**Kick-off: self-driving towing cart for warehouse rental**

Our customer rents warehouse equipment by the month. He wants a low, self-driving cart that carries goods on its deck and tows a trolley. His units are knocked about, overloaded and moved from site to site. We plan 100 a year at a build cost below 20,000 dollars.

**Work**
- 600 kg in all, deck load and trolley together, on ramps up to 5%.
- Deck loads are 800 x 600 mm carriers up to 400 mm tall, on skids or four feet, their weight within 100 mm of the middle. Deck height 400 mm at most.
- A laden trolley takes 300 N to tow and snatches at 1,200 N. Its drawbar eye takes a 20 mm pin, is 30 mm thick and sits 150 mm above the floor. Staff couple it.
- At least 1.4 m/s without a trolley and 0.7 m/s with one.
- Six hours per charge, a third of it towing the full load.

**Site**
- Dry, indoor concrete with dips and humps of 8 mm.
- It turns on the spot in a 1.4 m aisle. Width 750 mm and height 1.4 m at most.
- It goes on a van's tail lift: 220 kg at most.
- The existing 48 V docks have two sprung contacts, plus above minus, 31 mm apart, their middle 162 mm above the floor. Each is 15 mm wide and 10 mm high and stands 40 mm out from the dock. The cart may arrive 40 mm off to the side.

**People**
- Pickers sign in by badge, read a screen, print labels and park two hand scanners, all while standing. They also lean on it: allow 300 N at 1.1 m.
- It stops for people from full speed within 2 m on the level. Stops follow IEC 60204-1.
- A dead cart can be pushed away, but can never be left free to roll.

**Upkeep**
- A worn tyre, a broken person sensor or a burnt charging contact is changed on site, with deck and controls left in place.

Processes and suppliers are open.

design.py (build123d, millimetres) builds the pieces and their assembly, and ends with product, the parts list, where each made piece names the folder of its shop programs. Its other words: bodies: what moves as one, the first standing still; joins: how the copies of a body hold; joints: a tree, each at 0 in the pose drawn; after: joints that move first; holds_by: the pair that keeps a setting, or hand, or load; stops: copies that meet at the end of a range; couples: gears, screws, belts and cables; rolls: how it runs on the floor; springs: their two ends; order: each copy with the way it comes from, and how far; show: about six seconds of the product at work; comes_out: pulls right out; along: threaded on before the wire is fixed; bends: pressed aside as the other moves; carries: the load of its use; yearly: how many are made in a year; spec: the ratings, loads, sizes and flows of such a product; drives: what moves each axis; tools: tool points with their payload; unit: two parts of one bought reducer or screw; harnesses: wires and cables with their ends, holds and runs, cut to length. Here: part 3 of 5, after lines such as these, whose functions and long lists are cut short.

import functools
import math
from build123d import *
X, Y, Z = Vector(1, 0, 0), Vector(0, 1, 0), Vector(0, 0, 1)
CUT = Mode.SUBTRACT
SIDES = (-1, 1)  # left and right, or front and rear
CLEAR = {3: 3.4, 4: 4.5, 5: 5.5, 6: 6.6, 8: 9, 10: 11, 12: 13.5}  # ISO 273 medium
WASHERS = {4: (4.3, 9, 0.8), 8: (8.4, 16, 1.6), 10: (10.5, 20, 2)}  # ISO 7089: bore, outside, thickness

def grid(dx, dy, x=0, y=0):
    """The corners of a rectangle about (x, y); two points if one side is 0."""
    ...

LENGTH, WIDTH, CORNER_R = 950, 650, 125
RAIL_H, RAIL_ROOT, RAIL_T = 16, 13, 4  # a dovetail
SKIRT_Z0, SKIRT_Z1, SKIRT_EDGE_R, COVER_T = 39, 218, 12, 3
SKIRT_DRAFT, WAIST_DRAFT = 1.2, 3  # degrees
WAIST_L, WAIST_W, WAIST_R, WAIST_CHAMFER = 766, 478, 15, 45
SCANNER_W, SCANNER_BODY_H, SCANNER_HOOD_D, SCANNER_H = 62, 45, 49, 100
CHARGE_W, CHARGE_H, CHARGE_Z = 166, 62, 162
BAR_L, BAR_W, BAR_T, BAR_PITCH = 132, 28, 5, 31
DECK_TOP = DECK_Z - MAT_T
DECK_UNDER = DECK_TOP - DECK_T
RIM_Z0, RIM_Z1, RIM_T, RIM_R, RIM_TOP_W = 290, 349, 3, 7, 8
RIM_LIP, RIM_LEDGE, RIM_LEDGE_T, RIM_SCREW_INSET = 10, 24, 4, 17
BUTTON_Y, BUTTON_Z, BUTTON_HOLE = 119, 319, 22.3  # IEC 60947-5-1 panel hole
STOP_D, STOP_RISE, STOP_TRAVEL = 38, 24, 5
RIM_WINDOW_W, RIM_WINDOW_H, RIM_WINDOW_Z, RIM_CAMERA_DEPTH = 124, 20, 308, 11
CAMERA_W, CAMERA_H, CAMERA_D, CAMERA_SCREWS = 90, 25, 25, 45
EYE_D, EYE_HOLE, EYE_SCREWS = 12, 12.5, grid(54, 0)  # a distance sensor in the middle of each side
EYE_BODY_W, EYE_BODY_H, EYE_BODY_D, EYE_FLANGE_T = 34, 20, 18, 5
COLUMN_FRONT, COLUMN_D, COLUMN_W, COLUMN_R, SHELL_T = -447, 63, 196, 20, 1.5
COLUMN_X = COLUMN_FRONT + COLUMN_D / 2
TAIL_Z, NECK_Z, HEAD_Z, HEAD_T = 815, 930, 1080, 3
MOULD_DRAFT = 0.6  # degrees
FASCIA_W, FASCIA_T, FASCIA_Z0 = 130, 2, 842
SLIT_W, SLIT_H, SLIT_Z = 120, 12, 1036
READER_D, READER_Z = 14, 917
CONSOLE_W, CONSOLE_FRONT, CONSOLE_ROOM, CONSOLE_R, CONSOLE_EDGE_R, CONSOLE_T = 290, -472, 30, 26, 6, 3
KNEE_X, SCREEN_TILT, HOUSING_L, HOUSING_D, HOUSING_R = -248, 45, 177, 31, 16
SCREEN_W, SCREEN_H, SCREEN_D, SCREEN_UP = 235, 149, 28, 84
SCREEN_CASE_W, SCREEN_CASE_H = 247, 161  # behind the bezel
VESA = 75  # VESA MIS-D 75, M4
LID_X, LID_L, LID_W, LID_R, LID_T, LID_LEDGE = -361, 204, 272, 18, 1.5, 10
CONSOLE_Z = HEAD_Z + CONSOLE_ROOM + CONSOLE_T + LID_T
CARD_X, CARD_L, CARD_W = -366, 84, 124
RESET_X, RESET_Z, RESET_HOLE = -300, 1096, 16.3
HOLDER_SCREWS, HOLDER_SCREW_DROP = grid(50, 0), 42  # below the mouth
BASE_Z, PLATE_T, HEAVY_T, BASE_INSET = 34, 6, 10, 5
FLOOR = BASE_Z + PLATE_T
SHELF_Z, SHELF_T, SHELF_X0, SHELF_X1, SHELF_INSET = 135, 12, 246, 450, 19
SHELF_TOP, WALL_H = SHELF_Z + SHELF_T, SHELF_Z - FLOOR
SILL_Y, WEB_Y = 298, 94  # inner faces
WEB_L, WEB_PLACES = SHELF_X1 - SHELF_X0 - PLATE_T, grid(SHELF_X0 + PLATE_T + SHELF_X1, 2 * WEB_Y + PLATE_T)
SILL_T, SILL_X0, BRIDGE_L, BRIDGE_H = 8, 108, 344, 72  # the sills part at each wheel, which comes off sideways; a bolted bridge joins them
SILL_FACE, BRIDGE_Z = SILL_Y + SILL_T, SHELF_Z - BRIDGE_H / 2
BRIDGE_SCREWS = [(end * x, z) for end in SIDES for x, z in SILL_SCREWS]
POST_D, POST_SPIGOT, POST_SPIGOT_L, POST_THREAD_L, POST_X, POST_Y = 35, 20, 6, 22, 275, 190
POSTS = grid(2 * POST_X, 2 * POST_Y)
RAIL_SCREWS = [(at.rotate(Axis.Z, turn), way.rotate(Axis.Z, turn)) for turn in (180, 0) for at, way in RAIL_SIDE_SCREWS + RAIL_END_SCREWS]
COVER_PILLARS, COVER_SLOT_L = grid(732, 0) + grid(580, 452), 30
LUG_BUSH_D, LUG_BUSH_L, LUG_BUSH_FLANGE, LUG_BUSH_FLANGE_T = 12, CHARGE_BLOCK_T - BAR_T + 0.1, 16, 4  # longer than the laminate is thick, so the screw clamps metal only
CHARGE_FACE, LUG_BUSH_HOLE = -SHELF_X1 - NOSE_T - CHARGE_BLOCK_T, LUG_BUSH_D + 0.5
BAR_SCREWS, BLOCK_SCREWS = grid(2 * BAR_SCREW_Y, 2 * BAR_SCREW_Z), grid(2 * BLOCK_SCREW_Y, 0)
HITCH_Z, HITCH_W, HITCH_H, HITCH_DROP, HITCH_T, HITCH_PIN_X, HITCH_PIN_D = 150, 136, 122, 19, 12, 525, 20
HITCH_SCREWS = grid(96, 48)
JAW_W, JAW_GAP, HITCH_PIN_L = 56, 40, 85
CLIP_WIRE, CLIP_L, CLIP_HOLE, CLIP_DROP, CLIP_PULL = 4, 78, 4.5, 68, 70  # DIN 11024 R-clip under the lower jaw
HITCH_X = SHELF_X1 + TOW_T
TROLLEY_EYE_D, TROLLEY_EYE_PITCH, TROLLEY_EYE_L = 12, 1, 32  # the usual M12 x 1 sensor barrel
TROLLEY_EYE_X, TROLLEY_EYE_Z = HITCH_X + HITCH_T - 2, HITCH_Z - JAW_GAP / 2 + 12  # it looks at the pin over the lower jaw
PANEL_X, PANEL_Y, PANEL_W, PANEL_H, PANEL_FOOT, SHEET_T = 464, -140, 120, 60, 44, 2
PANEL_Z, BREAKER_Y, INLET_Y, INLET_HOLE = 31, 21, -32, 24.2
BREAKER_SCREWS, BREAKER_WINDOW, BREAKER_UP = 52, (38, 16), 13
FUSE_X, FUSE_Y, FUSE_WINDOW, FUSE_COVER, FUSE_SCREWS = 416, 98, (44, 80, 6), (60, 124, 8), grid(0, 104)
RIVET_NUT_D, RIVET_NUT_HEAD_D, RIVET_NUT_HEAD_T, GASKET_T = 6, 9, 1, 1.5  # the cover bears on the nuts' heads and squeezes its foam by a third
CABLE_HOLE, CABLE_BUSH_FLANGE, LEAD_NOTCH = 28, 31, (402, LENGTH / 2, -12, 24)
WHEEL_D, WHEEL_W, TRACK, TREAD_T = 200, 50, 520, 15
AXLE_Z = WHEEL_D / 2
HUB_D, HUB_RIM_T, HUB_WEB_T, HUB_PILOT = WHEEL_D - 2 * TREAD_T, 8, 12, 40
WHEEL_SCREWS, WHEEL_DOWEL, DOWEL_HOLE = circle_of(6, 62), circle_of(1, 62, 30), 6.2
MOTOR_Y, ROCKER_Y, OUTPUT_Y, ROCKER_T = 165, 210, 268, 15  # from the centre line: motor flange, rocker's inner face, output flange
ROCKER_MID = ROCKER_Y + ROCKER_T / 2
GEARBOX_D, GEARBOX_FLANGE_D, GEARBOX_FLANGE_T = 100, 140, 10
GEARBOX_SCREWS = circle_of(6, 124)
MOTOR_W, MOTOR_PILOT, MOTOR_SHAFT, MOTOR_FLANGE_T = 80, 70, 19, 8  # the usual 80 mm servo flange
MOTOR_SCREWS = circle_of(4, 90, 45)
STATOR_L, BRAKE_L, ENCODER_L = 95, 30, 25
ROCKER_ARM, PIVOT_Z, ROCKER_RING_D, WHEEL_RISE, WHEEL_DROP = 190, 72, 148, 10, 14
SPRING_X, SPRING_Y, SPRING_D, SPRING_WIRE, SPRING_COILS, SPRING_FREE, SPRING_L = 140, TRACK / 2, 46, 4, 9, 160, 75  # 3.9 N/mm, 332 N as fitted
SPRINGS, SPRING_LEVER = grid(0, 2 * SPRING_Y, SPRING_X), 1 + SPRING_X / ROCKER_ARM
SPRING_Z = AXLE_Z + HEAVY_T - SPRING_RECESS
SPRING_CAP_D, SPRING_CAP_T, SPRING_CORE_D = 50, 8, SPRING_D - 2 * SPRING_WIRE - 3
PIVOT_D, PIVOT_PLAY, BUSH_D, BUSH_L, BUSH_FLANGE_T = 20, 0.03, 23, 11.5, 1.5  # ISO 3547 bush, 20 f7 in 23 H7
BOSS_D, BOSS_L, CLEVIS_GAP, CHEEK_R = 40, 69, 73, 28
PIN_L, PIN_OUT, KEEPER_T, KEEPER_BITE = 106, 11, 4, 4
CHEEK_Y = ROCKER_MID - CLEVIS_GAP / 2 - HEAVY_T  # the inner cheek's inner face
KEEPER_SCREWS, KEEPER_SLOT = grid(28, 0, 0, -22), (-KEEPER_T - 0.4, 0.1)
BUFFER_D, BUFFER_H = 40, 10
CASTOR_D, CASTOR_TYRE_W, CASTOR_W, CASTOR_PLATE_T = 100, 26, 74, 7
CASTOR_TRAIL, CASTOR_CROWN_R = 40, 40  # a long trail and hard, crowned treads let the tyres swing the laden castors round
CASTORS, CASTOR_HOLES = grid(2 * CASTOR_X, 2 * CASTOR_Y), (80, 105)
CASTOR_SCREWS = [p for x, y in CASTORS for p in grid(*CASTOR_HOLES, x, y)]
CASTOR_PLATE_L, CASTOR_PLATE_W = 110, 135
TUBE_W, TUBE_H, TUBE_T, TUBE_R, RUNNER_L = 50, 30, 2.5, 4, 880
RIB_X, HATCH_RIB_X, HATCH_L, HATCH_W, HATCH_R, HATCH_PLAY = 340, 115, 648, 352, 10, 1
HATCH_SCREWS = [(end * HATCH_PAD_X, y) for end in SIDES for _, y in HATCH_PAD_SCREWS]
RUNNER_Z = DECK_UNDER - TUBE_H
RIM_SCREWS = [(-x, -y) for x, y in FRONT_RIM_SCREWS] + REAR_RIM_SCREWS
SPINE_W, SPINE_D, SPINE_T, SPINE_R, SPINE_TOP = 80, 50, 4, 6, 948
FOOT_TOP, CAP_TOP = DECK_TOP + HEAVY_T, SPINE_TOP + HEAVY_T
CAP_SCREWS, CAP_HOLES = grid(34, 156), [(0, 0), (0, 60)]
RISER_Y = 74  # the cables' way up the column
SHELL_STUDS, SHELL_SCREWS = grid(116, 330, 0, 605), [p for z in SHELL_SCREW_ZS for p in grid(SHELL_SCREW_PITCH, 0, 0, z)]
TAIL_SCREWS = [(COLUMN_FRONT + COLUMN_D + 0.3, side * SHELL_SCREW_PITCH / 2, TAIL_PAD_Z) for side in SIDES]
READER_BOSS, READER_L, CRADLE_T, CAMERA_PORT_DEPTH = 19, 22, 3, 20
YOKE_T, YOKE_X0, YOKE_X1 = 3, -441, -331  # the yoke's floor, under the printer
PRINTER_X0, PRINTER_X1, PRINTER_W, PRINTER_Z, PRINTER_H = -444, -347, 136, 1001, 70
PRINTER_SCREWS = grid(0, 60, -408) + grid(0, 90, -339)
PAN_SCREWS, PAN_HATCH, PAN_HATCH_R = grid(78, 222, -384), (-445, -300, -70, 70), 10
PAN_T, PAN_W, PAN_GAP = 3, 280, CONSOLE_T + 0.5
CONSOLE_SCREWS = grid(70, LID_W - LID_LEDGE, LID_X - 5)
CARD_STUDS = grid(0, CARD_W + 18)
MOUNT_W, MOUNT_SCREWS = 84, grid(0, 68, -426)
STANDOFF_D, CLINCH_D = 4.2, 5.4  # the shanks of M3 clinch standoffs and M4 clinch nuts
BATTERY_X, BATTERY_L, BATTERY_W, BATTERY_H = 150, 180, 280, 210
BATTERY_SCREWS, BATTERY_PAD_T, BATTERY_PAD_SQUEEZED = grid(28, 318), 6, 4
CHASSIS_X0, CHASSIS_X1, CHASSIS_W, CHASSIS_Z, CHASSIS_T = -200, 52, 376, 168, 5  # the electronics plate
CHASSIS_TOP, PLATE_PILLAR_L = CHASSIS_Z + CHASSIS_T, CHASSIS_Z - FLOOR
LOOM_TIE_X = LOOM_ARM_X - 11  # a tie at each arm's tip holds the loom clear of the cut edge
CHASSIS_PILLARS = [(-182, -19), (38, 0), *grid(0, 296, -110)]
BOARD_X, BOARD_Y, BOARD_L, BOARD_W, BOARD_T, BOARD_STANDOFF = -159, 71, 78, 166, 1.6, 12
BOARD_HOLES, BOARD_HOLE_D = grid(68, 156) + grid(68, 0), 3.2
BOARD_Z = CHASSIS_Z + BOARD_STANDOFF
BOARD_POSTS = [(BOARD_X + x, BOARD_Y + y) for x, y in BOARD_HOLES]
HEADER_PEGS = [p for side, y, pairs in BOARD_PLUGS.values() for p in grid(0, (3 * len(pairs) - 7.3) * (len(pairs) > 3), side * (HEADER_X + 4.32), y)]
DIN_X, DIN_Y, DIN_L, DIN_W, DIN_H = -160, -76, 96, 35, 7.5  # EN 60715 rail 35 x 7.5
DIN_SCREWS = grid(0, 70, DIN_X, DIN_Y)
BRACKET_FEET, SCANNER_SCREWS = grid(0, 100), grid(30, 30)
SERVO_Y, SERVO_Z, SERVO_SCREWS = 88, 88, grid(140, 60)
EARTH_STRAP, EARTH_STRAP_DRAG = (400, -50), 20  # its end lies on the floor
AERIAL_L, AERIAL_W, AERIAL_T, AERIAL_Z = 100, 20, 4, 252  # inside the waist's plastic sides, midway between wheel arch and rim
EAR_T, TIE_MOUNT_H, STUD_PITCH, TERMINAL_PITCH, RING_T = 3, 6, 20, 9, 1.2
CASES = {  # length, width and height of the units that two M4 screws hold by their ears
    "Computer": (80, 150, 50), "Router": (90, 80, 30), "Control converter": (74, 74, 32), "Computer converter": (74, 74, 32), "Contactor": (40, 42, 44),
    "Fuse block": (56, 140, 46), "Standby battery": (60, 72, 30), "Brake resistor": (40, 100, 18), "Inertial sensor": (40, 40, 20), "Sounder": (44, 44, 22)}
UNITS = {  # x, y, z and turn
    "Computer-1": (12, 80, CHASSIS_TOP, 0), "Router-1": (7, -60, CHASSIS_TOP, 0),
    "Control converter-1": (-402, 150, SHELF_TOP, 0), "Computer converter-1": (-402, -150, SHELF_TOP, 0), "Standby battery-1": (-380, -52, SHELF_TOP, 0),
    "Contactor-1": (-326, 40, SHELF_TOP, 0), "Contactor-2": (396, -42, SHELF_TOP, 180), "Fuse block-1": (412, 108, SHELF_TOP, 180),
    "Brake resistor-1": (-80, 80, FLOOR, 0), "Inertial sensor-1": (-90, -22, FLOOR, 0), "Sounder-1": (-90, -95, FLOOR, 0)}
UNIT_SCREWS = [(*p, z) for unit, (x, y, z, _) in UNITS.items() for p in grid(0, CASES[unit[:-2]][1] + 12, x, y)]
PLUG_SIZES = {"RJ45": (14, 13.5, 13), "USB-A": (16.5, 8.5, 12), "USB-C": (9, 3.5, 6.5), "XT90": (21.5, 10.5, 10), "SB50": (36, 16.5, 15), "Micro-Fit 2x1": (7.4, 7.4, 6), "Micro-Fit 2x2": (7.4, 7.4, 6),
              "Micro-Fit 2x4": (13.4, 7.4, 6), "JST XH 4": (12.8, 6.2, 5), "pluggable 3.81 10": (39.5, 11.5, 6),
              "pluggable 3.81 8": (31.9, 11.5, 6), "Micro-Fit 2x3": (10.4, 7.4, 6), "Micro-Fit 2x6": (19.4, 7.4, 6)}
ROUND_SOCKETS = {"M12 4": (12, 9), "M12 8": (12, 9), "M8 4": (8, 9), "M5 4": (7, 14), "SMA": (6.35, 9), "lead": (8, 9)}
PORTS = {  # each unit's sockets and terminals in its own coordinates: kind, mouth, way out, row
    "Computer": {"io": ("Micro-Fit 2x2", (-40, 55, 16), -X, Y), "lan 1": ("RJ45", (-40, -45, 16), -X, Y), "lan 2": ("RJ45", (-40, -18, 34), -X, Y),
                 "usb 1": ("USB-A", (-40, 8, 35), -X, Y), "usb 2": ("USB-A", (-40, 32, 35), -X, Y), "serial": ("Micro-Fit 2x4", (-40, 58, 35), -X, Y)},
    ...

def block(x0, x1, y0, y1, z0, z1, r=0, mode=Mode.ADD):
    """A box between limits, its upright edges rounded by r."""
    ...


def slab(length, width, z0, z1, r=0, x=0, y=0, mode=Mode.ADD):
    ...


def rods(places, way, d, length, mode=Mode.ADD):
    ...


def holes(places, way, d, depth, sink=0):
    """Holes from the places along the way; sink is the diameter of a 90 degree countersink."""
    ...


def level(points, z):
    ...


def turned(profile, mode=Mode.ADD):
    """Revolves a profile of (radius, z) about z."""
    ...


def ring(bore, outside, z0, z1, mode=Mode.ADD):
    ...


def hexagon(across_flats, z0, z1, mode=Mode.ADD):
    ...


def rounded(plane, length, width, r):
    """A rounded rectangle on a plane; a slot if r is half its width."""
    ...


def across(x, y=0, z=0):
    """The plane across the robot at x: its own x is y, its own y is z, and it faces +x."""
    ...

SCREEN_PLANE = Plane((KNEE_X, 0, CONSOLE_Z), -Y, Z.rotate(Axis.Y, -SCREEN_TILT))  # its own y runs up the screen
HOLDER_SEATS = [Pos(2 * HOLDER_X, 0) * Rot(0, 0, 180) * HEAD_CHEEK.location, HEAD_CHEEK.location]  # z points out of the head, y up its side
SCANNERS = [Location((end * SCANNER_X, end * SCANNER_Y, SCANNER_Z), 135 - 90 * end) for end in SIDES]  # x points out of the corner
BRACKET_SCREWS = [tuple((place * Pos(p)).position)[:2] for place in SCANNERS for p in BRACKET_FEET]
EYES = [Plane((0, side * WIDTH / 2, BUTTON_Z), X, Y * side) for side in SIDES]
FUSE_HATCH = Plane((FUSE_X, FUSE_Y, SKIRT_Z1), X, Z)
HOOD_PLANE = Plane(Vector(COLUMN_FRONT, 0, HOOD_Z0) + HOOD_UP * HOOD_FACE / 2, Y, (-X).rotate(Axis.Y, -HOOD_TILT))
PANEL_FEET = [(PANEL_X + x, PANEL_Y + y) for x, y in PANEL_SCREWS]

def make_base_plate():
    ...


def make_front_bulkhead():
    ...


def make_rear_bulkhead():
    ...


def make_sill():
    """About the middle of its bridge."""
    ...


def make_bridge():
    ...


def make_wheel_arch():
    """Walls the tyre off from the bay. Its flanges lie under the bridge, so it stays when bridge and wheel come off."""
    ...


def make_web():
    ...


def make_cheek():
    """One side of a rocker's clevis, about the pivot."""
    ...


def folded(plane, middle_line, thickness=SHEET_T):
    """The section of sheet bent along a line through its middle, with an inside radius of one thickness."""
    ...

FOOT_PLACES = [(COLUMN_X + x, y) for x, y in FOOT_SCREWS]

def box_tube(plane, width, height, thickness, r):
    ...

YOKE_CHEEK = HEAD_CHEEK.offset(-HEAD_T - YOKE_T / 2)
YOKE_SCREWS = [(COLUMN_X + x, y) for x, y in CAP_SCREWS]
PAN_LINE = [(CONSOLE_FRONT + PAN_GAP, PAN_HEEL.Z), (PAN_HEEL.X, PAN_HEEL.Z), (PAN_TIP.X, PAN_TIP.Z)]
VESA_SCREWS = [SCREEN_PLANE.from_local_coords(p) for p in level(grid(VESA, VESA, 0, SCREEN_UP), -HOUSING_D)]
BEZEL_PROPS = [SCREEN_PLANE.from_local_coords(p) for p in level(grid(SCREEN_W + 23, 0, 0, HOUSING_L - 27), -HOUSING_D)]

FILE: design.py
def make_console_pan():
    """Closes the console from below and carries the screen."""
    with BuildPart() as pan:
        extrude(folded(Plane.XZ, PAN_LINE, PAN_T), amount=PAN_W / 2, both=True)
        corners = pan.edges().filter_by(lambda e: abs(e.length - PAN_T) < 0.01).sort_by(Axis.X)
        fillet(corners[:2], CONSOLE_R - PAN_GAP)
        fillet(corners[-2:], HOUSING_R - PAN_GAP)
        block(*PAN_HATCH, HEAD_Z, HEAD_Z + PAN_T, PAN_HATCH_R, CUT)
        holes(level(PAN_SCREWS, HEAD_Z), Z, CLEAR[4], PAN_T)
        holes(level(CONSOLE_SCREWS, HEAD_Z), Z, STANDOFF_D, PAN_T)
        holes(VESA_SCREWS, SCREEN_PLANE.z_dir, CLEAR[4], PAN_T)
        holes(BEZEL_PROPS, SCREEN_PLANE.z_dir, STANDOFF_D, PAN_T)
    return pan.part


# ---------------------------------------------------------------- Bought: motor, gearbox, castor
def motor_section(z):
    with BuildSketch(Plane.XY.offset(z)) as section:
        Rectangle(MOTOR_W, MOTOR_W)
        with Locations(*grid(MOTOR_W, MOTOR_W)):
            RectangleRounded(29, 29, 6, mode=CUT)
    return section.sketch


def make_motor_housing():
    with BuildPart() as housing:
        extrude(motor_section(0), amount=-STATOR_L)
        slab(MOTOR_W, MOTOR_W, -MOTOR_FLANGE_T, 0, 7)
        turned([(0, 0), (MOTOR_PILOT / 2 - 0.015, 0), (MOTOR_PILOT / 2 - 0.015, 2.5), (MOTOR_PILOT / 2 - 0.5, 3), (0, 3)])
        rods([PORTS["Motor housing"]["main"][1]], X, 20, 13)
        holes([(0, 0, 3)], -Z, 21, STATOR_L + 3)
        holes([(0, 0, -2)], -Z, 42, STATOR_L - 4)
        holes([(0, 0, -16)], -Z, 68, STATOR_L - 32)
        holes(MOTOR_SCREWS, -Z, CLEAR[6], MOTOR_FLANGE_T)
    return housing.part


def make_motor_stator():
    with BuildPart() as stator:
        ring(43, 68, 16 - STATOR_L, -16)
    return stator.part


def make_motor_bearing():
    with BuildPart() as bearing:
        ring(20.05, 42, -12, 0)  # 6004
    return bearing.part


def keyed_shaft(length, mode=Mode.ADD):
    rods([(0, 0, 0)], Z, MOTOR_SHAFT, length, mode)
    block(0, MOTOR_SHAFT / 2 + 2.5, -3, 3, 5, length, mode=mode)  # DIN 6885 key 6 x 6


def make_motor_rotor():
    with BuildPart() as rotor:
        tail = -STATOR_L - BRAKE_L - ENCODER_L + 8
        turned([(0, tail), (6, tail), (6, 2 - STATOR_L), (10, 2 - STATOR_L), (10, 14.1 - STATOR_L), (13, 14.1 - STATOR_L), (13, 20 - STATOR_L), (21, 20 - STATOR_L),
                (21, -20), (13, -20), (13, -14.1), (10, -14.1), (10, 3), (0, 3)])
        keyed_shaft(35)
    return rotor.part


def make_motor_brake():
    with BuildPart() as brake:
        extrude(motor_section(0), amount=-BRAKE_L)
        holes([(0, 0, 0)], -Z, 12.2, BRAKE_L)
    return brake.part


def make_motor_encoder():
    with BuildPart() as encoder:
        rods([(0, 0, 0)], -Z, 68, ENCODER_L)
        fillet(encoder.edges().sort_by(Axis.Z)[0], 4)
        rods([mouth for _, mouth, _, _ in PORTS["Motor encoder"].values()], X, 12, 14)
        holes([(0, 0, 0)], -Z, 12.2, ENCODER_L - 7)
    return encoder.part


SET_SCREW_Z, SEAT_Z, OUTPUT_Z = 14, ROCKER_Y - MOTOR_Y, OUTPUT_Y - MOTOR_Y  # from the motor's flange
TAPER_BEARINGS = [Location((0, 0, SEAT_Z + 5)), Location((0, 0, OUTPUT_Z - 15), (180, 0, 0))]  # two 32912, 60 x 85 x 17, back to back


def make_gearbox_housing():
    nose, flange, back, tip = GEARBOX_D / 2 - 0.02, GEARBOX_FLANGE_D / 2, SEAT_Z - GEARBOX_FLANGE_T, OUTPUT_Z - 6
    with BuildPart() as housing:
        turned([(MOTOR_PILOT / 2, 0), (52, 0), (52, back), (flange, back), (flange, SEAT_Z), (nose, SEAT_Z), (nose, SEAT_Z + ROCKER_T), (nose - 0.5, SEAT_Z + ROCKER_T + 2), (nose - 0.5, tip - 1),
                (nose - 1.5, tip), (46, tip), (46, tip - 7), (42.5, tip - 7), (42.5, SEAT_Z + 26), (38, SEAT_Z + 26), (38, SEAT_Z + 22), (42.5, SEAT_Z + 22), (42.5, SEAT_Z - 5),
                (21, SEAT_Z - 5), (21, 4), (MOTOR_PILOT / 2, 4)])
        holes(level(GEARBOX_SCREWS, back), Z, CLEAR[8], GEARBOX_FLANGE_T)
        holes(MOTOR_SCREWS, Z, 6, 15)
        holes([(0, 0, SET_SCREW_Z)], -X, 9, 52)  # a key reaches the hub's set screw
    return housing.part


def make_gearbox_sun():
    with BuildPart() as sun:
        turned([(0, 5), (20, 5), (20, 39), (7, 39), (7, 70), (0, 70)])
        keyed_shaft(36, CUT)
        holes([(0, 0, SET_SCREW_Z)], -X, 6, 20)
    return sun.part


def make_gearbox_carrier():
    pilot = HUB_PILOT / 2 - 0.015
    with BuildPart() as carrier:
        turned([(7.5, SEAT_Z - 3), (35, SEAT_Z - 3), (35, SEAT_Z + 5), (30, SEAT_Z + 5), (30, OUTPUT_Z - 15), (37, OUTPUT_Z - 15), (40, OUTPUT_Z - 14), (40, OUTPUT_Z), (pilot, OUTPUT_Z),
                (pilot, OUTPUT_Z + 9), (pilot - 1, OUTPUT_Z + 10), (0, OUTPUT_Z + 10), (0, 71), (7.5, 71)])
        holes(level(WHEEL_SCREWS, OUTPUT_Z), -Z, 8, 14.5)
        rods(level(WHEEL_DOWEL, OUTPUT_Z), Z, 6, 7)
    return carrier.part


def make_bearing_cone():
    with BuildPart() as cone:
        turned([(30, 0), (39.5, 0), (36, 17), (30, 17)])
    return cone.part


def make_bearing_cup():
    with BuildPart() as cup:
        turned([(39.55, 0), (42.5, 0), (42.5, 17), (36.05, 17)])
    return cup.part


def make_output_seal():
    with BuildPart() as seal:
        ring(80.1, 92, OUTPUT_Z - 13, OUTPUT_Z - 6)
    return seal.part


def make_bush():
    with BuildPart() as bush:
        turned([(PIVOT_D / 2, BUSH_FLANGE_T - BUSH_L), (BUSH_D / 2 - 0.2, BUSH_FLANGE_T - BUSH_L), (BUSH_D / 2, BUSH_FLANGE_T - BUSH_L + 0.6), (BUSH_D / 2, 0), (15, 0),
                (15, BUSH_FLANGE_T), (PIVOT_D / 2 + 1, BUSH_FLANGE_T), (PIVOT_D / 2, 0.5)])
    return bush.part


def make_buffer():
    with BuildPart() as buffer:
        rods([(0, 0, 0)], Z, BUFFER_D, BUFFER_H)
        fillet(buffer.edges().sort_by(Axis.Z)[-1], 2)
        rods([(0, 0, 0)], -Z, 8, PLATE_T)
    return buffer.part


CASTOR_AXLE = Vector(CASTOR_TRAIL, 0, CASTOR_D / 2 - SHELF_Z)


def make_castor_plate():
    with BuildPart() as plate:
        slab(CASTOR_PLATE_L, CASTOR_PLATE_W, -CASTOR_PLATE_T, 0, 14)
        turned([(0, -31), (17, -31), (17, -27.1), (10, -27.1), (10, -14), (48, -14), (44, -CASTOR_PLATE_T), (0, -CASTOR_PLATE_T)])
        holes(grid(*CASTOR_HOLES), -Z, CLEAR[10], CASTOR_PLATE_T)
    return plate.part


def make_castor_fork():
    with BuildPart() as fork:
        with BuildSketch(Plane.XZ):
            Polygon((-40, -26), (CASTOR_TRAIL - 13, CASTOR_AXLE.Z - 14), (CASTOR_TRAIL + 19, CASTOR_AXLE.Z), (44, -26), align=None)
            with Locations((CASTOR_TRAIL, CASTOR_AXLE.Z)):
                Circle(20)
                Circle(8.55, mode=CUT)
        extrude(amount=CASTOR_W / 2 - CASTOR_TYRE_W - 2, both=True)
        rods([(0, 0, -27)], -Z, 38, 5, CUT)
        ring(20.1, 96, -27, -14.05)
        holes([(0, 0, 0)], -Z, 20.1, 30)
    return fork.part


def make_castor_wheel():
    inner, outer, r = CASTOR_W / 2 - CASTOR_TYRE_W, CASTOR_W / 2, CASTOR_D / 2
    shoulder = r - CASTOR_CROWN_R + math.sqrt(CASTOR_CROWN_R ** 2 - (CASTOR_TYRE_W / 2) ** 2)
    with BuildPart() as wheel:
        with BuildSketch(Plane.XZ) as half:
            with BuildLine():
                Polyline((shoulder, outer), (38, outer), (35, outer - 5), (18, outer - 5), (16, outer), (0, outer),
                         (0, 0), (8.5, 0), (8.5, inner - 1.9), (16, inner - 1.9), (16, inner), (shoulder, inner))
                ThreePointArc((shoulder, inner), (r, (inner + outer) / 2), (shoulder, outer))
            make_face()
            fillet(half.vertices().group_by(Axis.X)[-1], 3)
        revolve(axis=Axis.Z)
        mirror(about=Plane.XY)
    return wheel.part


# ---------------------------------------------------------------- Bought: electrical units
def sockets(unit):
    """The mouths of a unit's sockets, its round connectors and the sleeves of its leads."""
    for kind, mouth, out, row in PORTS[unit].values():
        if kind in PLUG_SIZES:
            with Locations(Plane(mouth, row, out).location):
                width, height, depth = PLUG_SIZES[kind]
                Box(width, height, depth, align=(Align.CENTER, Align.CENTER, Align.MAX), mode=CUT)
                Box(width - 4, height / 4, depth, align=(Align.CENTER, Align.CENTER, Align.MAX))  # the contacts' carrier
        elif kind in ROUND_SOCKETS:
            rods([mouth], -out, *ROUND_SOCKETS[kind])


def terminals(unit, port, count, pitch, d):
    _, mouth, out, row = PORTS[unit][port]
    holes([Vector(mouth) + row * pitch * (k - (count - 1) / 2) for k in range(count)], -out, d, 8)


def ears(unit):
    width = CASES[unit][1]
    slab(20, width + 22, 0, EAR_T, 5)
    holes(grid(0, width + 12), Z, CLEAR[4], EAR_T)


def case(unit, fins=0):
    length, width, height = CASES[unit]
    slab(length, width, 0, height, 3)
    ears(unit)
    if fins:
        with Locations((0, 0, height)), GridLocations(length / (fins + 1), 0, fins, 1):
            Box(4, width, 12, mode=CUT)
    sockets(unit)


def make_computer():
    with BuildPart() as computer:
        case("Computer", fins=9)
    return computer.part


def make_router():
    with BuildPart() as router:
        case("Router")
    return router.part


def make_aerial():
    """Its adhesive back is z = 0"""
    with BuildPart() as aerial:
        slab(AERIAL_L, AERIAL_W, 0, AERIAL_T, 4)
        sockets("Aerial")
    return aerial.part


def make_control_converter():
    with BuildPart() as converter:
        case("Control converter", fins=8)
    return converter.part


def make_computer_converter():
    with BuildPart() as converter:
        case("Computer converter", fins=8)
    return converter.part


def make_brake_resistor():
    with BuildPart() as resistor:
        case("Brake resistor", fins=4)
    return resistor.part


def make_standby_battery():
    with BuildPart() as battery:
        case("Standby battery")
    return battery.part


def make_inertial_sensor():
    with BuildPart() as sensor:
        case("Inertial sensor")
    return sensor.part


def make_sounder():
    d, _, height = CASES["Sounder"]
    with BuildPart() as sounder:
        turned([(0, 0), (d / 2, 0), (d / 2, height), (d / 2 - 3, height), (5, height - 6), (0, height - 6)])
        ears("Sounder")
        sockets("Sounder")
    return sounder.part


def make_contactor():
    d, _, height = CASES["Contactor"]
    with BuildPart() as contactor:
        rods([(0, 0, 0)], Z, d, height)
        ears("Contactor")
        rods(level(grid(0, STUD_PITCH), height), Z, 11, 2)
        rods(level(grid(0, STUD_PITCH), height), Z, 5, 12)
        with Locations(*level(grid(0, STUD_PITCH), height + 2 + RING_T)):
            add(nut(5, 8, 4.7))
        sockets("Contactor")
    return contactor.part


def make_fuse_block():
    with BuildPart() as fuses:
        case("Fuse block")
        with Locations((-4, 10, CASES["Fuse block"][2])), GridLocations(0, 12.5, 1, 6):
            Box(30, 9, 16)
        for name, count in (("feed", 1), ("plus", 6), ("return", 1), ("minus", 6)):
            terminals("Fuse block", name, count, TERMINAL_PITCH, 7)
    return fuses.part


def make_servo_drive():
    with BuildPart() as drive:
        slab(150, 80, 0, EAR_T, 3)
        slab(128, 80, 0, 34, 3)
        holes(SERVO_SCREWS, Z, CLEAR[4], EAR_T)
        sockets("Servo drive")
        terminals("Servo drive", "motor", 5, 6, 4.5)
        terminals("Servo drive", "chopper", 2, 6, 4.5)
    return drive.part


def make_din_rail():
    with BuildPart() as rail:
        slab(27, DIN_L, 0, DIN_H)
        slab(DIN_W, DIN_L, DIN_H - 1, DIN_H)
        slab(25, DIN_L, 1, DIN_H, mode=CUT)
        holes([(x - DIN_X, y - DIN_Y) for x, y in DIN_SCREWS], Z, CLEAR[4], 1)
    return rail.part


def make_safety_controller():
    with BuildPart() as controller:
        slab(80, 90, 3, 42, 2)
        slab(45, 90, 42, 62, 2)
        slab(DIN_W, DIN_L, DIN_H - 1, DIN_H, mode=CUT)
        slab(DIN_W - 1.4, DIN_L, 0, DIN_H, mode=CUT)  # its clip hooks under the rail's lips
        sockets("Safety controller")
    return controller.part


def make_battery():
    with BuildPart() as battery:
        slab(BATTERY_L, BATTERY_W, 0, BATTERY_H)
        fillet(battery.edges(), 4)
        block(BATTERY_L / 2 - 5, BATTERY_L / 2 + 22, -132, -95, 153, 199, 2)
        for side in SIDES:
            extrude(box_tube(Plane.XZ.offset(side * 90).shift_origin((side * 58, -side * 90, BATTERY_H)), 56, 44, 6, 10), amount=8, both=True)  # lifting loops
        sockets("Battery")
    return battery.part


def make_breaker():
    with BuildPart() as breaker:
        slab(63, 19, -46, 0)
        slab(BREAKER_WINDOW[0] - 1, BREAKER_WINDOW[1] - 1, 0, SHEET_T + 3, 1)
        holes(grid(BREAKER_SCREWS, 0), -Z, 3, 8)
        terminals("Breaker", "main", 2, STUD_PITCH, 7)
    return breaker.part


def make_charging_socket():
    with BuildPart() as inlet:
        turned([(0, -34), (10, -34), (10, -16), (12, -16), (12, 0), (15, 0), (15, 3), (9.5, 3), (9.5, -12), (0, -12)])
        rods(level(grid(8, 0, 0, 3), -12), Z, 3.5, 10)
        rods(level(grid(3, 0, 0, -5) + grid(9, 0, 0, -5), -12), Z, 1, 6)  # the short pilot pins part first
    return inlet.part


def make_socket_cap():
    with BuildPart() as cap:
        turned([(8, -5), (9, -5), (9.6, -3), (9.6, 3), (14, 3), (14, 7), (0, 7), (0, 3), (8, 3)])  # its rubber plug is 0.2 over the socket's mouth
    return cap.part


def make_earth_strap():
    with BuildPart() as strap:
        with BuildSketch(Plane.XZ):
            Polygon((-10, 0), (-10, -3), (9, -3), (40, -BASE_Z), (40 + EARTH_STRAP_DRAG, -BASE_Z), (40 + EARTH_STRAP_DRAG, 3 - BASE_Z), (41, 3 - BASE_Z), (10, 0), align=None)
        extrude(amount=10, both=True)
        holes([(0, 0, 0)], -Z, CLEAR[4], 3)
    return strap.part


def make_scanner():
    r = SCANNER_HOOD_D / 2
    with BuildPart() as scanner:
        slab(SCANNER_W, SCANNER_W, 0, SCANNER_BODY_H, 5)
        chamfer(scanner.edges().group_by(Axis.Z)[-1], 2)
        turned([(0, SCANNER_BODY_H), (r + 3, SCANNER_BODY_H), (r - 1, SCANNER_BODY_H + 7), (r, SCANNER_H - 8), (r + 1, SCANNER_H - 8), (r + 1, SCANNER_H - 2), (r - 1, SCANNER_H), (0, SCANNER_H)])
        holes(SCANNER_SCREWS, Z, 4, 8)
        sockets("Scanner")
    return scanner.part


def make_depth_camera():
    with BuildPart() as camera:
        extrude(rounded(Plane.XY, CAMERA_W, CAMERA_H, CAMERA_H), amount=-CAMERA_D)
        holes([(x, 0, 0) for x in (-32, -17, 12, 32)], -Z, 9, 0.6)
        holes(level(grid(CAMERA_SCREWS, 0), -CAMERA_D), Z, 3, 4)
        sockets("Depth camera")
    return camera.part

def make_side_sensor():
    """Its lens is flush with the rim, at z = 0."""
    with BuildPart() as sensor:
        slab(EYE_BODY_W, EYE_BODY_H, -RIM_T - EYE_BODY_D, -RIM_T, 3)
        slab(2 * EYE_SCREWS[1][0] + 10, EYE_D, -RIM_T - EYE_FLANGE_T, -RIM_T, 5)
        turned([(0, -RIM_T), (EYE_D / 2, -RIM_T), (EYE_D / 2, 0), (EYE_D / 2 - 1, 0), (EYE_D / 2 - 2, -1), (0, -1)])
        holes(EYE_SCREWS, -Z, 4, RIM_T + EYE_FLANGE_T)
        sockets("Side sensor")
    return sensor.part


def make_code_reader():
    with BuildPart() as reader:
        turned([(0, -READER_L), (READER_D / 2, -READER_L), (READER_D / 2, 0), (5, 0), (4, -1), (0, -1)])
    return reader.part


def make_card_reader():
    with BuildPart() as reader:
        slab(CARD_L, CARD_W, -15, LID_T + 0.5, 6)
        slab(20, CARD_W + 32, -2, 0, 5)
        holes(CARD_STUDS, -Z, CLEAR[4], 2)
        sockets("Card reader")
    return reader.part


def make_printer():
    length, slit = PRINTER_X1 - PRINTER_X0, SLIT_Z - PRINTER_Z
    with BuildPart() as printer:
        block(0, length, -PRINTER_W / 2, PRINTER_W / 2, 0, PRINTER_H, 4)
        block(length - 10, length + 15, -55, 55, 0, EAR_T, 4)
        extrude(rounded(across(0, 0, slit), SLIT_W, SLIT_H, 3), amount=-15)
        block(-15, -5, -SLIT_W / 2 + 3, SLIT_W / 2 - 3, slit - 1, slit + 1, mode=CUT)
        block(28, length - 12, -57, 57, 15, PRINTER_H, 2, CUT)  # the paper roll's well
        holes([(x - PRINTER_X0, y) for x, y in PRINTER_SCREWS], Z, CLEAR[4], EAR_T)
        holes([(x - PRINTER_X0, y, EAR_T) for x, y in PRINTER_SCREWS], Z, 9, PRINTER_H)
        sockets("Printer")
    return printer.part


def make_screen():
    with BuildPart() as screen:
        slab(SCREEN_CASE_W, SCREEN_CASE_H, -SCREEN_D, -PAN_GAP, 4, y=(SCREEN_CASE_H - SCREEN_H) / 2)
        slab(SCREEN_W, SCREEN_H, -PAN_GAP, 0, 4)
        holes(level(grid(VESA, VESA), -SCREEN_D), Z, 4, 8)
        sockets("Screen")
    return screen.part


def make_stop_body():
    with BuildPart() as body:
        turned([(0, -18), (9.2, -18), (10, -16.5), (10, -16), (9.4, -16), (9.4, -13), (11, -13), (11, 0), (16, 0), (16, 4), (15, 5), (8.1, 5), (8.1, -1 - STOP_TRAVEL), (0, -1 - STOP_TRAVEL)])
    return body.part


def make_stop_head():
    with BuildPart() as head:
        rods([(0, 0, STOP_RISE)], -Z, STOP_D, STOP_RISE - 5 - STOP_TRAVEL)
        fillet(head.edges().sort_by(Axis.Z)[-1], 8)
        rods([(0, 0, -1)], Z, 16, STOP_RISE / 2 + 1)
    return head.part


def make_stop_contacts():
    with BuildPart() as contacts:
        slab(29, 29, -19, -13, 2)
        slab(38, 20, -44, -19)
        turned([(0, -18), (10.1, -18), (10.1, -16), (9.5, -16), (9.5, -13), (0, -13)], CUT)  # latches on the button's tail
        terminals("Stop contacts", "main", 6, 6, 3.5)
    return contacts.part


def push_button(d, depth):
    turned([(0, -depth), (d / 2 - 1, -depth), (d / 2 - 1, -14), (d / 2, -14), (d / 2, 0), (d / 2 + 1.5, 0), (d / 2 + 1.5, 1.4), (d / 2 + 0.7, 2.2), (d / 2 - 1.5, 2.2), (d / 2 - 1.5, 1.5),
            (d / 2 - 2.5, 1.5), (d / 2 - 2.5, 2.5), (0, 2.5)])


def make_power_button():
    with BuildPart() as button:
        push_button(22, 32)
        sockets("Power button")
    return button.part


def make_reset_button():
    with BuildPart() as button:
        push_button(16, 24)
    return button.part


def make_release_switch():
    with BuildPart() as switch:
        push_button(16, 30)
        slab(1.6, 7, -12, 3, mode=CUT)
    return switch.part


def make_trolley_sensor():
    with BuildPart() as sensor:
        rods([(0, 0, 0)], -Z, TROLLEY_EYE_D, TROLLEY_EYE_L)
        chamfer(sensor.edges().filter_by(GeomType.CIRCLE), 0.5)
        sockets("Trolley sensor")
    return sensor.part


def make_vehicle_board():
    """The bare board"""
    with BuildPart() as board:
        slab(BOARD_L, BOARD_W, 0, BOARD_T)
        holes(BOARD_HOLES, Z, BOARD_HOLE_D, BOARD_T)
        holes(HEADER_PEGS, Z, 3, BOARD_T)
    return board.part


# ---------------------------------------------------------------- Bought: fasteners
@functools.cache
def screw(name):
    """A socket screw by its standard name; the head bears at z = 0."""
    standard, size = name.split(" M")
    d, length = map(int, size.split("x"))
    r = d / 2
    if standard == "ISO4762":
        rim = {4: 7, 5: 8.5, 6: 10, 8: 13, 10: 16, 12: 18}[d] / 2
        head = [(r, 0), (rim, 0), (rim, 0.9 * d), (rim - 0.1 * d, d), (0, d)]
    elif standard == "ISO4026":
        head = [(r, 0), (0, 0)]
    elif standard == "ISO7380":
        head = [(r, 0), (0.95 * d, 0), (0.95 * d, 0.55 * d), (0, 0.55 * d)]
    else:
        head = [(r, -0.62 * d), (1.12 * d, 0), (0, 0)]
    with BuildPart() as fastener:
        turned([(0, -length), (r - 0.5, -length), (r, 0.5 - length), *head])
        if standard == "ISO7380":
            fillet(fastener.edges().sort_by(Axis.Z)[-1], 0.48 * d)
        hexagon({"ISO4762": 0.8, "ISO4026": 0.5}.get(standard, 0.62) * d, head[-1][1] - 0.42 * d, head[-1][1], CUT)
    return fastener.part


@functools.cache
def nut(d, across_flats, height, collar=0):
    with BuildPart() as fastener:
        hexagon(across_flats, 0, height)
        if collar:
            rods([(0, 0, height)], Z, across_flats - 1, collar)
        holes([(0, 0, 0)], Z, d, height + collar)
    return fastener.part


@functools.cache
def sleeve(bore, outside, length):
    with BuildPart() as part:
        ring(bore, outside, 0, length)
    return part.part


def washer(d):
    return sleeve(*WASHERS[d])


def make_dome_nut():
    with BuildPart() as fastener:
        hexagon(7, 0, 3.2)
        rods([(0, 0, 0)], Z, 6.6, 8)
        fillet(fastener.edges().sort_by(Axis.Z)[-1], 3.1)
        holes([(0, 0, 0)], Z, 4, 4.8)
    return fastener.part


def make_rivet_nut():
    """As set in the skirt."""
    body, head = RIVET_NUT_D / 2, RIVET_NUT_HEAD_D / 2
    with BuildPart() as fastener:
        turned([(2, -8.7), (body, -8.7), (body, -4.2), (4, -4.2), (4, -COVER_T), (body, -COVER_T), (body, 0), (head, 0), (head, RIVET_NUT_HEAD_T), (2.35, RIVET_NUT_HEAD_T), (2.35, -4.2), (2, -4.2)])
    return fastener.part


def make_hitch_clip():
    """The pin runs along z; the straight leg lies along x."""
    grip, loop, bend, y = (HITCH_PIN_D + CLIP_WIRE) / 2 + 0.05, 2.4 * CLIP_WIRE, 2 * CLIP_WIRE, 3.2 * CLIP_WIRE
    x = math.sqrt((grip + bend) ** 2 - y ** 2)
    back = -x - math.sqrt((bend + loop) ** 2 - (y - loop) ** 2)
    f, g, tip = loop / (loop + bend), grip / (grip + bend), CLIP_L + back - loop - CLIP_WIRE / 2
    with BuildPart() as clip:
        with BuildLine() as wire:
            Line((tip, 0), (back, 0))
            eye = TangentArc((back, 0), (back + f * (-x - back), loop + f * (y - loop)), tangent=(-1, 0))
            neck = TangentArc(eye @ 1, (-g * x, g * y), tangent=eye % 1)
            bow = TangentArc(neck @ 1, (g * x, g * y), tangent=neck % 1)
            TangentArc(bow @ 1, (x + 0.77 * bend, y - 0.64 * bend), tangent=bow % 1)
        with BuildSketch(Plane((tip, 0, 0), z_dir=-X)):
            Circle(CLIP_WIRE / 2)
        sweep(path=wire.line)
    return clip.part


def make_cable_bush():
    with BuildPart() as bush:
        ring(CABLE_HOLE - 4, CABLE_HOLE, -SHELF_T, 0)
        ring(CABLE_HOLE - 4, CABLE_BUSH_FLANGE, 0, 2)
        fillet(bush.edges().filter_by(GeomType.CIRCLE).group_by(SortBy.RADIUS)[0], 1.5)
    return bush.part


def make_edge_trim():
    """Guards the screen's cables from the pan's edge, which is x = 0, and runs on round the left corner, under the card reader's cable."""
    end = PAN_HATCH[3] - PAN_HATCH_R
    with BuildPart() as trim:
        block(-1, 5, -end, end, -1, PAN_T + 1)
        fillet(trim.edges().filter_by(Axis.Y).group_by(Axis.X)[0], 1.5)
        block(0, 5, -end, end, 0, PAN_T, mode=CUT)
        revolve(trim.faces().sort_by(Axis.Y)[0], Axis((-PAN_HATCH_R, -end, 0), -Z), 90)
    return trim.part


def make_clinch_nut():
    with BuildPart() as fastener:
        turned([(2, -0.9), (CLINCH_D / 2, -0.9), (CLINCH_D / 2, 0), (3.95, 0), (3.95, 2), (2, 2)])
    return fastener.part


def make_tie_mount():
    """The bundle runs along x over its bridge."""
    with BuildPart() as mount:
        slab(19, 19, 0, 1.5, 2)
        slab(10, 8, 1.5, TIE_MOUNT_H)
        slab(5.5, 8, 1.5, TIE_MOUNT_H - 1.8, mode=CUT)
    return mount.part


# ---------------------------------------------------------------- Where the copies stand
def facing(points, way):
    return [Plane(p, z_dir=way).location for p in points]


def on(frames, points, flip=False):
    """Points given in each of several frames; flip turns each copy's z over."""
    return [frame * Pos(p) * Rot(180 * flip, 0, 0) for frame in frames for p in points]


def upright(x, y, z, thickness):
    """For a flat piece that stands along the robot, its middle at y."""
    return Plane((x, y + thickness / 2, z), X, -Y).location


def placed(places, piece):
    return [place * piece for place in places]


ORIGIN = Location()
HALVES = [Rot(0, 0, 180), ORIGIN]  # front, rear
AXLES = [Plane((0, 0, AXLE_Z), X, Y * side).location for side in SIDES]  # z points outboard
MOTORS = on(AXLES, [(0, 0, MOTOR_Y)])
WHEELS = on(AXLES, [(0, 0, (TRACK - WHEEL_W) / 2)])
BOSSES = [Plane((-ROCKER_ARM, side * ROCKER_MID, PIVOT_Z), X, Y * side).location for side in SIDES]
PINS = [Plane((-ROCKER_ARM, side * CHEEK_Y, PIVOT_Z), X * side, Y * side).location for side in SIDES]
SPRING_CAPS = facing(level(SPRINGS, SPRING_Z + SPRING_L), Z)
TABS = [Plane(at, Z.cross(way), way).location * Pos(0, 0, -BASE_INSET - HEAVY_T) for at, way in RAIL_SCREWS]
BRIDGES = [Plane((0, side * (SILL_FACE + SHEET_T), BRIDGE_Z), X, Y * side).location for side in SIDES]
WEBS = [upright(x, y, FLOOR, PLATE_T) for x, y in WEB_PLACES]
HITCH_PIN = Pos(HITCH_PIN_X, 0, HITCH_Z + JAW_GAP / 2 + HEAVY_T)
FUSE_LID = FUSE_HATCH.offset(RIVET_NUT_HEAD_T).location
CHARGER = Plane((CHARGE_FACE, 0, CHARGE_Z), -Y, -X).location
PANEL = across(PANEL_X, PANEL_Y, SHELF_TOP + PANEL_Z).location
STOPS = [Plane((end * LENGTH / 2, end * BUTTON_Y, BUTTON_Z), Y, X * end).location for end in SIDES]
CAMERAS = [Plane((RIM_CAMERA_DEPTH - LENGTH / 2, 0, RIM_WINDOW_Z), Y, -X).location, HOOD_PLANE.location]
SIDE_SENSORS = [eye.location for eye in EYES]
AERIALS = [Plane((0, side * (WAIST_W / 2 - COVER_T + (AERIAL_Z - SKIRT_Z1) * math.tan(math.radians(WAIST_DRAFT))), AERIAL_Z), X, (Y * -side).rotate(Axis.X, -side * WAIST_DRAFT)).location
           for side in SIDES]
SERVOS = [across(-SHELF_X0, side * SERVO_Y, SERVO_Z).location for side in SIDES]
ENCODERS = on(MOTORS, [(0, 0, -STATOR_L - BRAKE_L)])
PLACE = {unit: Location((x, y, z), turn) for unit, (x, y, z, turn) in UNITS.items()} | {
    "Safety controller-1": Pos(DIN_X, DIN_Y, CHASSIS_TOP), "Battery-1": Pos(BATTERY_X, 0, FLOOR + SHEET_T),
    "Breaker-1": PANEL * Pos(BREAKER_Y, BREAKER_UP, -SHEET_T), "Trolley sensor-1": across(TROLLEY_EYE_X, 0, TROLLEY_EYE_Z).location, "Hitch edge-1": ORIGIN, "Charging socket-1": PANEL * Pos(INLET_Y, 0),
    "Power button-1": Plane((-LENGTH / 2, BUTTON_Y, BUTTON_Z), Y, -X).location,
    **{name: Plane((RESET_X, side * CONSOLE_W / 2, HEAD_Z), X * -side, Y * side).location * Rot(-MOULD_DRAFT, 0, 0) * Pos(0, RESET_Z - HEAD_Z)
       for name, side in zip(("Reset button-1", "Release switch-1"), SIDES)},
    "Code reader-1": Plane((COLUMN_FRONT - FASCIA_T, 0, READER_Z), Y, -X).location, "Card reader-1": Pos(CARD_X, 0, CONSOLE_Z - LID_T),
    "Printer-1": Pos(PRINTER_X0, 0, PRINTER_Z), "Screen-1": SCREEN_PLANE.location * Pos(0, SCREEN_UP)} | {
    f"{name}-{k}": place for name, places in (("Servo drive", SERVOS), ("Scanner", SCANNERS), ("Motor housing", MOTORS), ("Motor encoder", ENCODERS),
                                              ("Safety edge", HALVES), ("Stop contacts", STOPS), ("Depth camera", CAMERAS),
                                              ("Side sensor", SIDE_SENSORS), ("Aerial", AERIALS)) for k, place in enumerate(places, 1)}
TERMINAL_Z = -BAR_T - LUG_BUSH_L - LUG_BUSH_FLANGE_T  # the face of a lug bush, which takes a ring terminal

WASHER_T = {d: sizes[2] for d, sizes in WASHERS.items()}
SCREWS = {  # name: standard size, places. Each has a nylon locking patch; pillars and buffers take thread locker
    "Castor screw": ("ISO4762 M10x20", facing(level(CASTOR_SCREWS, SHELF_Z - CASTOR_PLATE_T - WASHER_T[10]), -Z)),
    "Bridge screw": ("ISO7380 M8x16", on(BRIDGES, level(BRIDGE_SCREWS, PLATE_T))),
    "Gearbox screw": ("ISO4762 M8x25", on(MOTORS, level(GEARBOX_SCREWS, SEAT_Z - GEARBOX_FLANGE_T), flip=True)),
    "Motor screw": ("ISO4762 M6x20", on(MOTORS, level(MOTOR_SCREWS, -MOTOR_FLANGE_T), flip=True)),
    "Hub screw": ("ISO4026 M6x10", [motor * Pos(-MOTOR_SHAFT / 2 - 10, 0, SET_SCREW_Z) * Rot(0, -90, 0) for motor in MOTORS]),
    "Wheel screw": ("ISO4762 M8x25", on(MOTORS, level(WHEEL_SCREWS, OUTPUT_Z + HUB_WEB_T))),
    "Keeper screw": ("ISO4762 M6x12", on(PINS, level(KEEPER_SCREWS, -KEEPER_T), flip=True)),
    "Spring screw": ("ISO4762 M10x35", on(SPRING_CAPS, [(0, 0, SPRING_CAP_T + WASHER_T[10])])),
    "Servo screw": ("ISO4762 M4x8", on(SERVOS, level(SERVO_SCREWS, EAR_T))),
    "Unit screw": ("ISO4762 M4x8", [Pos(x, y, z + EAR_T) for x, y, z in UNIT_SCREWS]),
    "Earth screw": ("ISO7380 M4x8", facing([(*EARTH_STRAP, BASE_Z - 3)], -Z)),
    "Terminal screw": ("ISO10642 M5x30", on([CHARGER], BAR_SCREWS[:2])),
    "Bar screw": ("ISO10642 M5x20", on([CHARGER], BAR_SCREWS[2:])),
    "Block screw": ("ISO10642 M4x16", on([CHARGER], BLOCK_SCREWS)),
    "Scanner screw": ("ISO7380 M4x8", on(SCANNERS, level(SCANNER_SCREWS, -SHEET_T), flip=True)),
    "Bracket screw": ("ISO4762 M5x10", facing(level(BRACKET_SCREWS + PANEL_FEET, SHELF_TOP + SHEET_T), Z)),
    "Breaker screw": ("ISO7380 M3x8", on([PANEL], grid(BREAKER_SCREWS, 0, BREAKER_Y, BREAKER_UP))),
    "Plate screw": ("ISO7380 M5x16", facing(level(CHASSIS_PILLARS, CHASSIS_TOP), Z)),
    "Pillar screw": ("ISO7380 M5x16", facing(level(CHASSIS_PILLARS, BASE_Z), -Z)),
    "DIN rail screw": ("ISO7380 M4x6", facing(level(DIN_SCREWS, CHASSIS_TOP + 1), Z)),
    "Board screw": ("ISO7380 M3x8", facing(level(BOARD_POSTS, BOARD_Z + BOARD_T), Z)),
    "Battery screw": ("ISO4762 M6x10", on([Pos(BATTERY_X, 0, FLOOR + 2 * SHEET_T)], BATTERY_SCREWS)),
    "Cover screw": ("ISO7380 M5x16", facing(level(COVER_PILLARS, SKIRT_Z1 + COVER_T), Z)),
    "Fuse screw": ("ISO7380 M4x12", on([FUSE_LID], level(FUSE_SCREWS, SHEET_T))),
    "Bumper screw": ("ISO7380 M5x16", [Plane(at + way * RAIL_T, z_dir=way).location for at, way in RAIL_SCREWS]),
    "Hitch screw": ("ISO4762 M12x25", on([across(HITCH_X + HITCH_T, 0, HITCH_Z).location], HITCH_SCREWS)),
    "Rim screw": ("ISO7380 M4x8", facing(level(RIM_SCREWS, DECK_UNDER - RIM_LEDGE_T), -Z)),
    "Sensor screw": ("ISO7380 M4x8", on(SIDE_SENSORS, EYE_SCREWS)),
    "Camera screw": ("ISO7380 M3x6", on(CAMERAS, level(grid(CAMERA_SCREWS, 0), -CAMERA_D - CRADLE_T), flip=True)),
    "Mount screw": ("ISO7380 M4x10", facing(level(MOUNT_SCREWS, DECK_UNDER - HEAVY_T - CRADLE_T), -Z)),
    "Foot screw": ("ISO4762 M8x25", facing(level(FOOT_PLACES, FOOT_TOP + WASHER_T[8]), Z)),
    "Shell screw": ("ISO7380 M4x8", on([across(COLUMN_FRONT + COLUMN_D).location], SHELL_SCREWS)),
    "Yoke screw": ("ISO4762 M6x12", facing(level(YOKE_SCREWS, CAP_TOP + YOKE_T), Z)),
    "Tail screw": ("ISO7380 M4x10", facing(TAIL_SCREWS, X)),
    "Holder screw": ("ISO4762 M4x35", on(HOLDER_SEATS, level(HOLDER_SCREWS, -HEAD_T - YOKE_T - WASHER_T[4]), flip=True)),
    "Printer screw": ("ISO4762 M4x8", facing(level(PRINTER_SCREWS, PRINTER_Z + EAR_T), Z)),
    "Pan screw": ("ISO7380 M4x10", facing(level(PAN_SCREWS, HEAD_Z + PAN_T), Z)),
    "Screen screw": ("ISO7380 M4x8", facing(VESA_SCREWS, -SCREEN_PLANE.z_dir)),
    "Console screw": ("ISO10642 M3x8", facing(level(CONSOLE_SCREWS, CONSOLE_Z - LID_T), Z)),
    "Hatch screw": ("ISO10642 M4x12", facing(level(HATCH_SCREWS, DECK_TOP), Z)),
    "Deck screw": ("ISO4762 M10x30", facing(level(POSTS, RUNNER_Z + TUBE_T + WASHER_T[10]), Z))}

FRONT, REAR, PLATE, BASE = "Front shelf-1", "Rear shelf-1", "Electronics plate-1", "Base plate-1"
TIES = {  # tie mounts: the copy that each sticks to, its place, the bundle's way and the mount's up
    **{name: (host, (x, y, z), along, Z) for host, z, places in (
        (REAR, SHELF_TOP, {"p1": (300, -55, Y), "p2": (296, 0, Y), "s8": (345, -75, Y), "s9": (284, -128, Vector(1, 0.6, 0)), "e2": (372, 17, X), "n3": (335, 100, Y), "n4": (324, -45, Y),
                           "n8": (300, -156, Vector(1, 0.6, 0)), "p9": (282, 146, Vector(1, -0.3, 0))}),
        (FRONT, SHELF_TOP, {"p7": (-270, 95, Y), "p8": (-268, -15, Y), "s1": (-292, -12, Y), "s2": (-304, -90, Y), "s3": (-262, -132, X), "e1": (-392, 18, X), "n1": (-262, -156, X)}),
        (PLATE, CHASSIS_TOP, {"p3": (LOOM_TIE_X, 196, X), "p4": (39, 174, Vector(1, 0.1, 0)), "p5": (-72, 177, X), "p6": (-185, 175, X), "a1": (-80, -20, Y), "a2": (-80, 65, Y), "a3": (-80, -115, Y),
                              "s4": (-188, -152, X), "s5": (-35, -156, X), "s6": (40, -156, X), "s7": (LOOM_TIE_X, -190, X), "n2": (-188, -176, X), "n5": (169, -204, X), "n6": (20, -176, X),
                              "n7": (-60, -178, X)}),
        (BASE, FLOOR, {"b2": (-180, 3, X), "b3": (-140, -62, Y), "m1": (-165, -SERVO_Y, X), "m2": (-165, SERVO_Y, X)})) for name, (x, y, along) in places.items()},
    "b1": ("Front bulkhead-1", (-SHELF_X0, 0, 112), Z, X), "v1": (PLATE, (CHASSIS_X0 + 22, 0, CHASSIS_Z), X, -Z),
    "d1": ("Deck rib-1", (-RIB_X, RISER_Y, RUNNER_Z), X, -Z), "d2": ("Column pad-1", (-385, -10, DECK_UNDER - HEAVY_T), Y, -Z),
    **{name: ("Runner-2", (x, POST_Y - 10, RUNNER_Z), X, -Z) for name, x in (("d3", -100), ("d4", 120))}, "d5": ("Deck rib-2", (RIB_X, BUTTON_Y, RUNNER_Z), X, -Z),
    **{f"d{k + 5}": (f"Runner-{k}", (-20, side * (POST_Y + 10), RUNNER_Z), Y, -Z) for k, side in enumerate(SIDES, 1)},
    **{f"c{k}": ("Spine-1", (COLUMN_X + 4, SPINE_W / 2, z), Z, Y) for k, z in enumerate((470, 605, 740), 1)},
    "y1": ("Yoke-1", YOKE_CHEEK.from_local_coords((-5, -42, -YOKE_T / 2)), (X + YOKE_CHEEK.y_dir).normalized(), -YOKE_CHEEK.z_dir)}
CABLE_BUSHES = [("Column pad-1", (COLUMN_X, RISER_Y, DECK_UNDER - HEAVY_T), -Z), ("Spine foot-1", (COLUMN_X, RISER_Y, FOOT_TOP), Z),
                *[("Spine cap-1", (COLUMN_X + x, y, CAP_TOP), Z) for x, y in CAP_HOLES]]
MOUNTS = {name: f"Tie mount-{k}" for k, name in enumerate(TIES, 1)}


def screws(name):
    return placed(SCREWS[name][1], screw(SCREWS[name][0]))


if __name__ == "__main__":
    assembly = Compound(children=[
        Pos(0, 0, BASE_Z) * make_base_plate(),  # Base plate-1
        across(-SHELF_X0 - PLATE_T, 0, FLOOR).location * make_front_bulkhead(),  # Front bulkhead-1
        across(SHELF_X0, 0, FLOOR).location * make_rear_bulkhead(),  # Rear bulkhead-1
        *placed([half * upright(0, side * (SILL_Y + SILL_T / 2), BRIDGE_Z, SILL_T) for half in HALVES for side in SIDES], make_sill()),  # Sill
        *placed(BRIDGES, make_bridge()),  # Bridge
        *placed(HALVES, make_wheel_arch()),  # Wheel arch
        *placed(WEBS, make_web()),  # Web
        *placed([upright(x, y, PIVOT_Z, HEAVY_T) for side in SIDES for x, y in grid(0, CLEVIS_GAP + HEAVY_T, -ROCKER_ARM, side * ROCKER_MID)], make_cheek()),  # Cheek
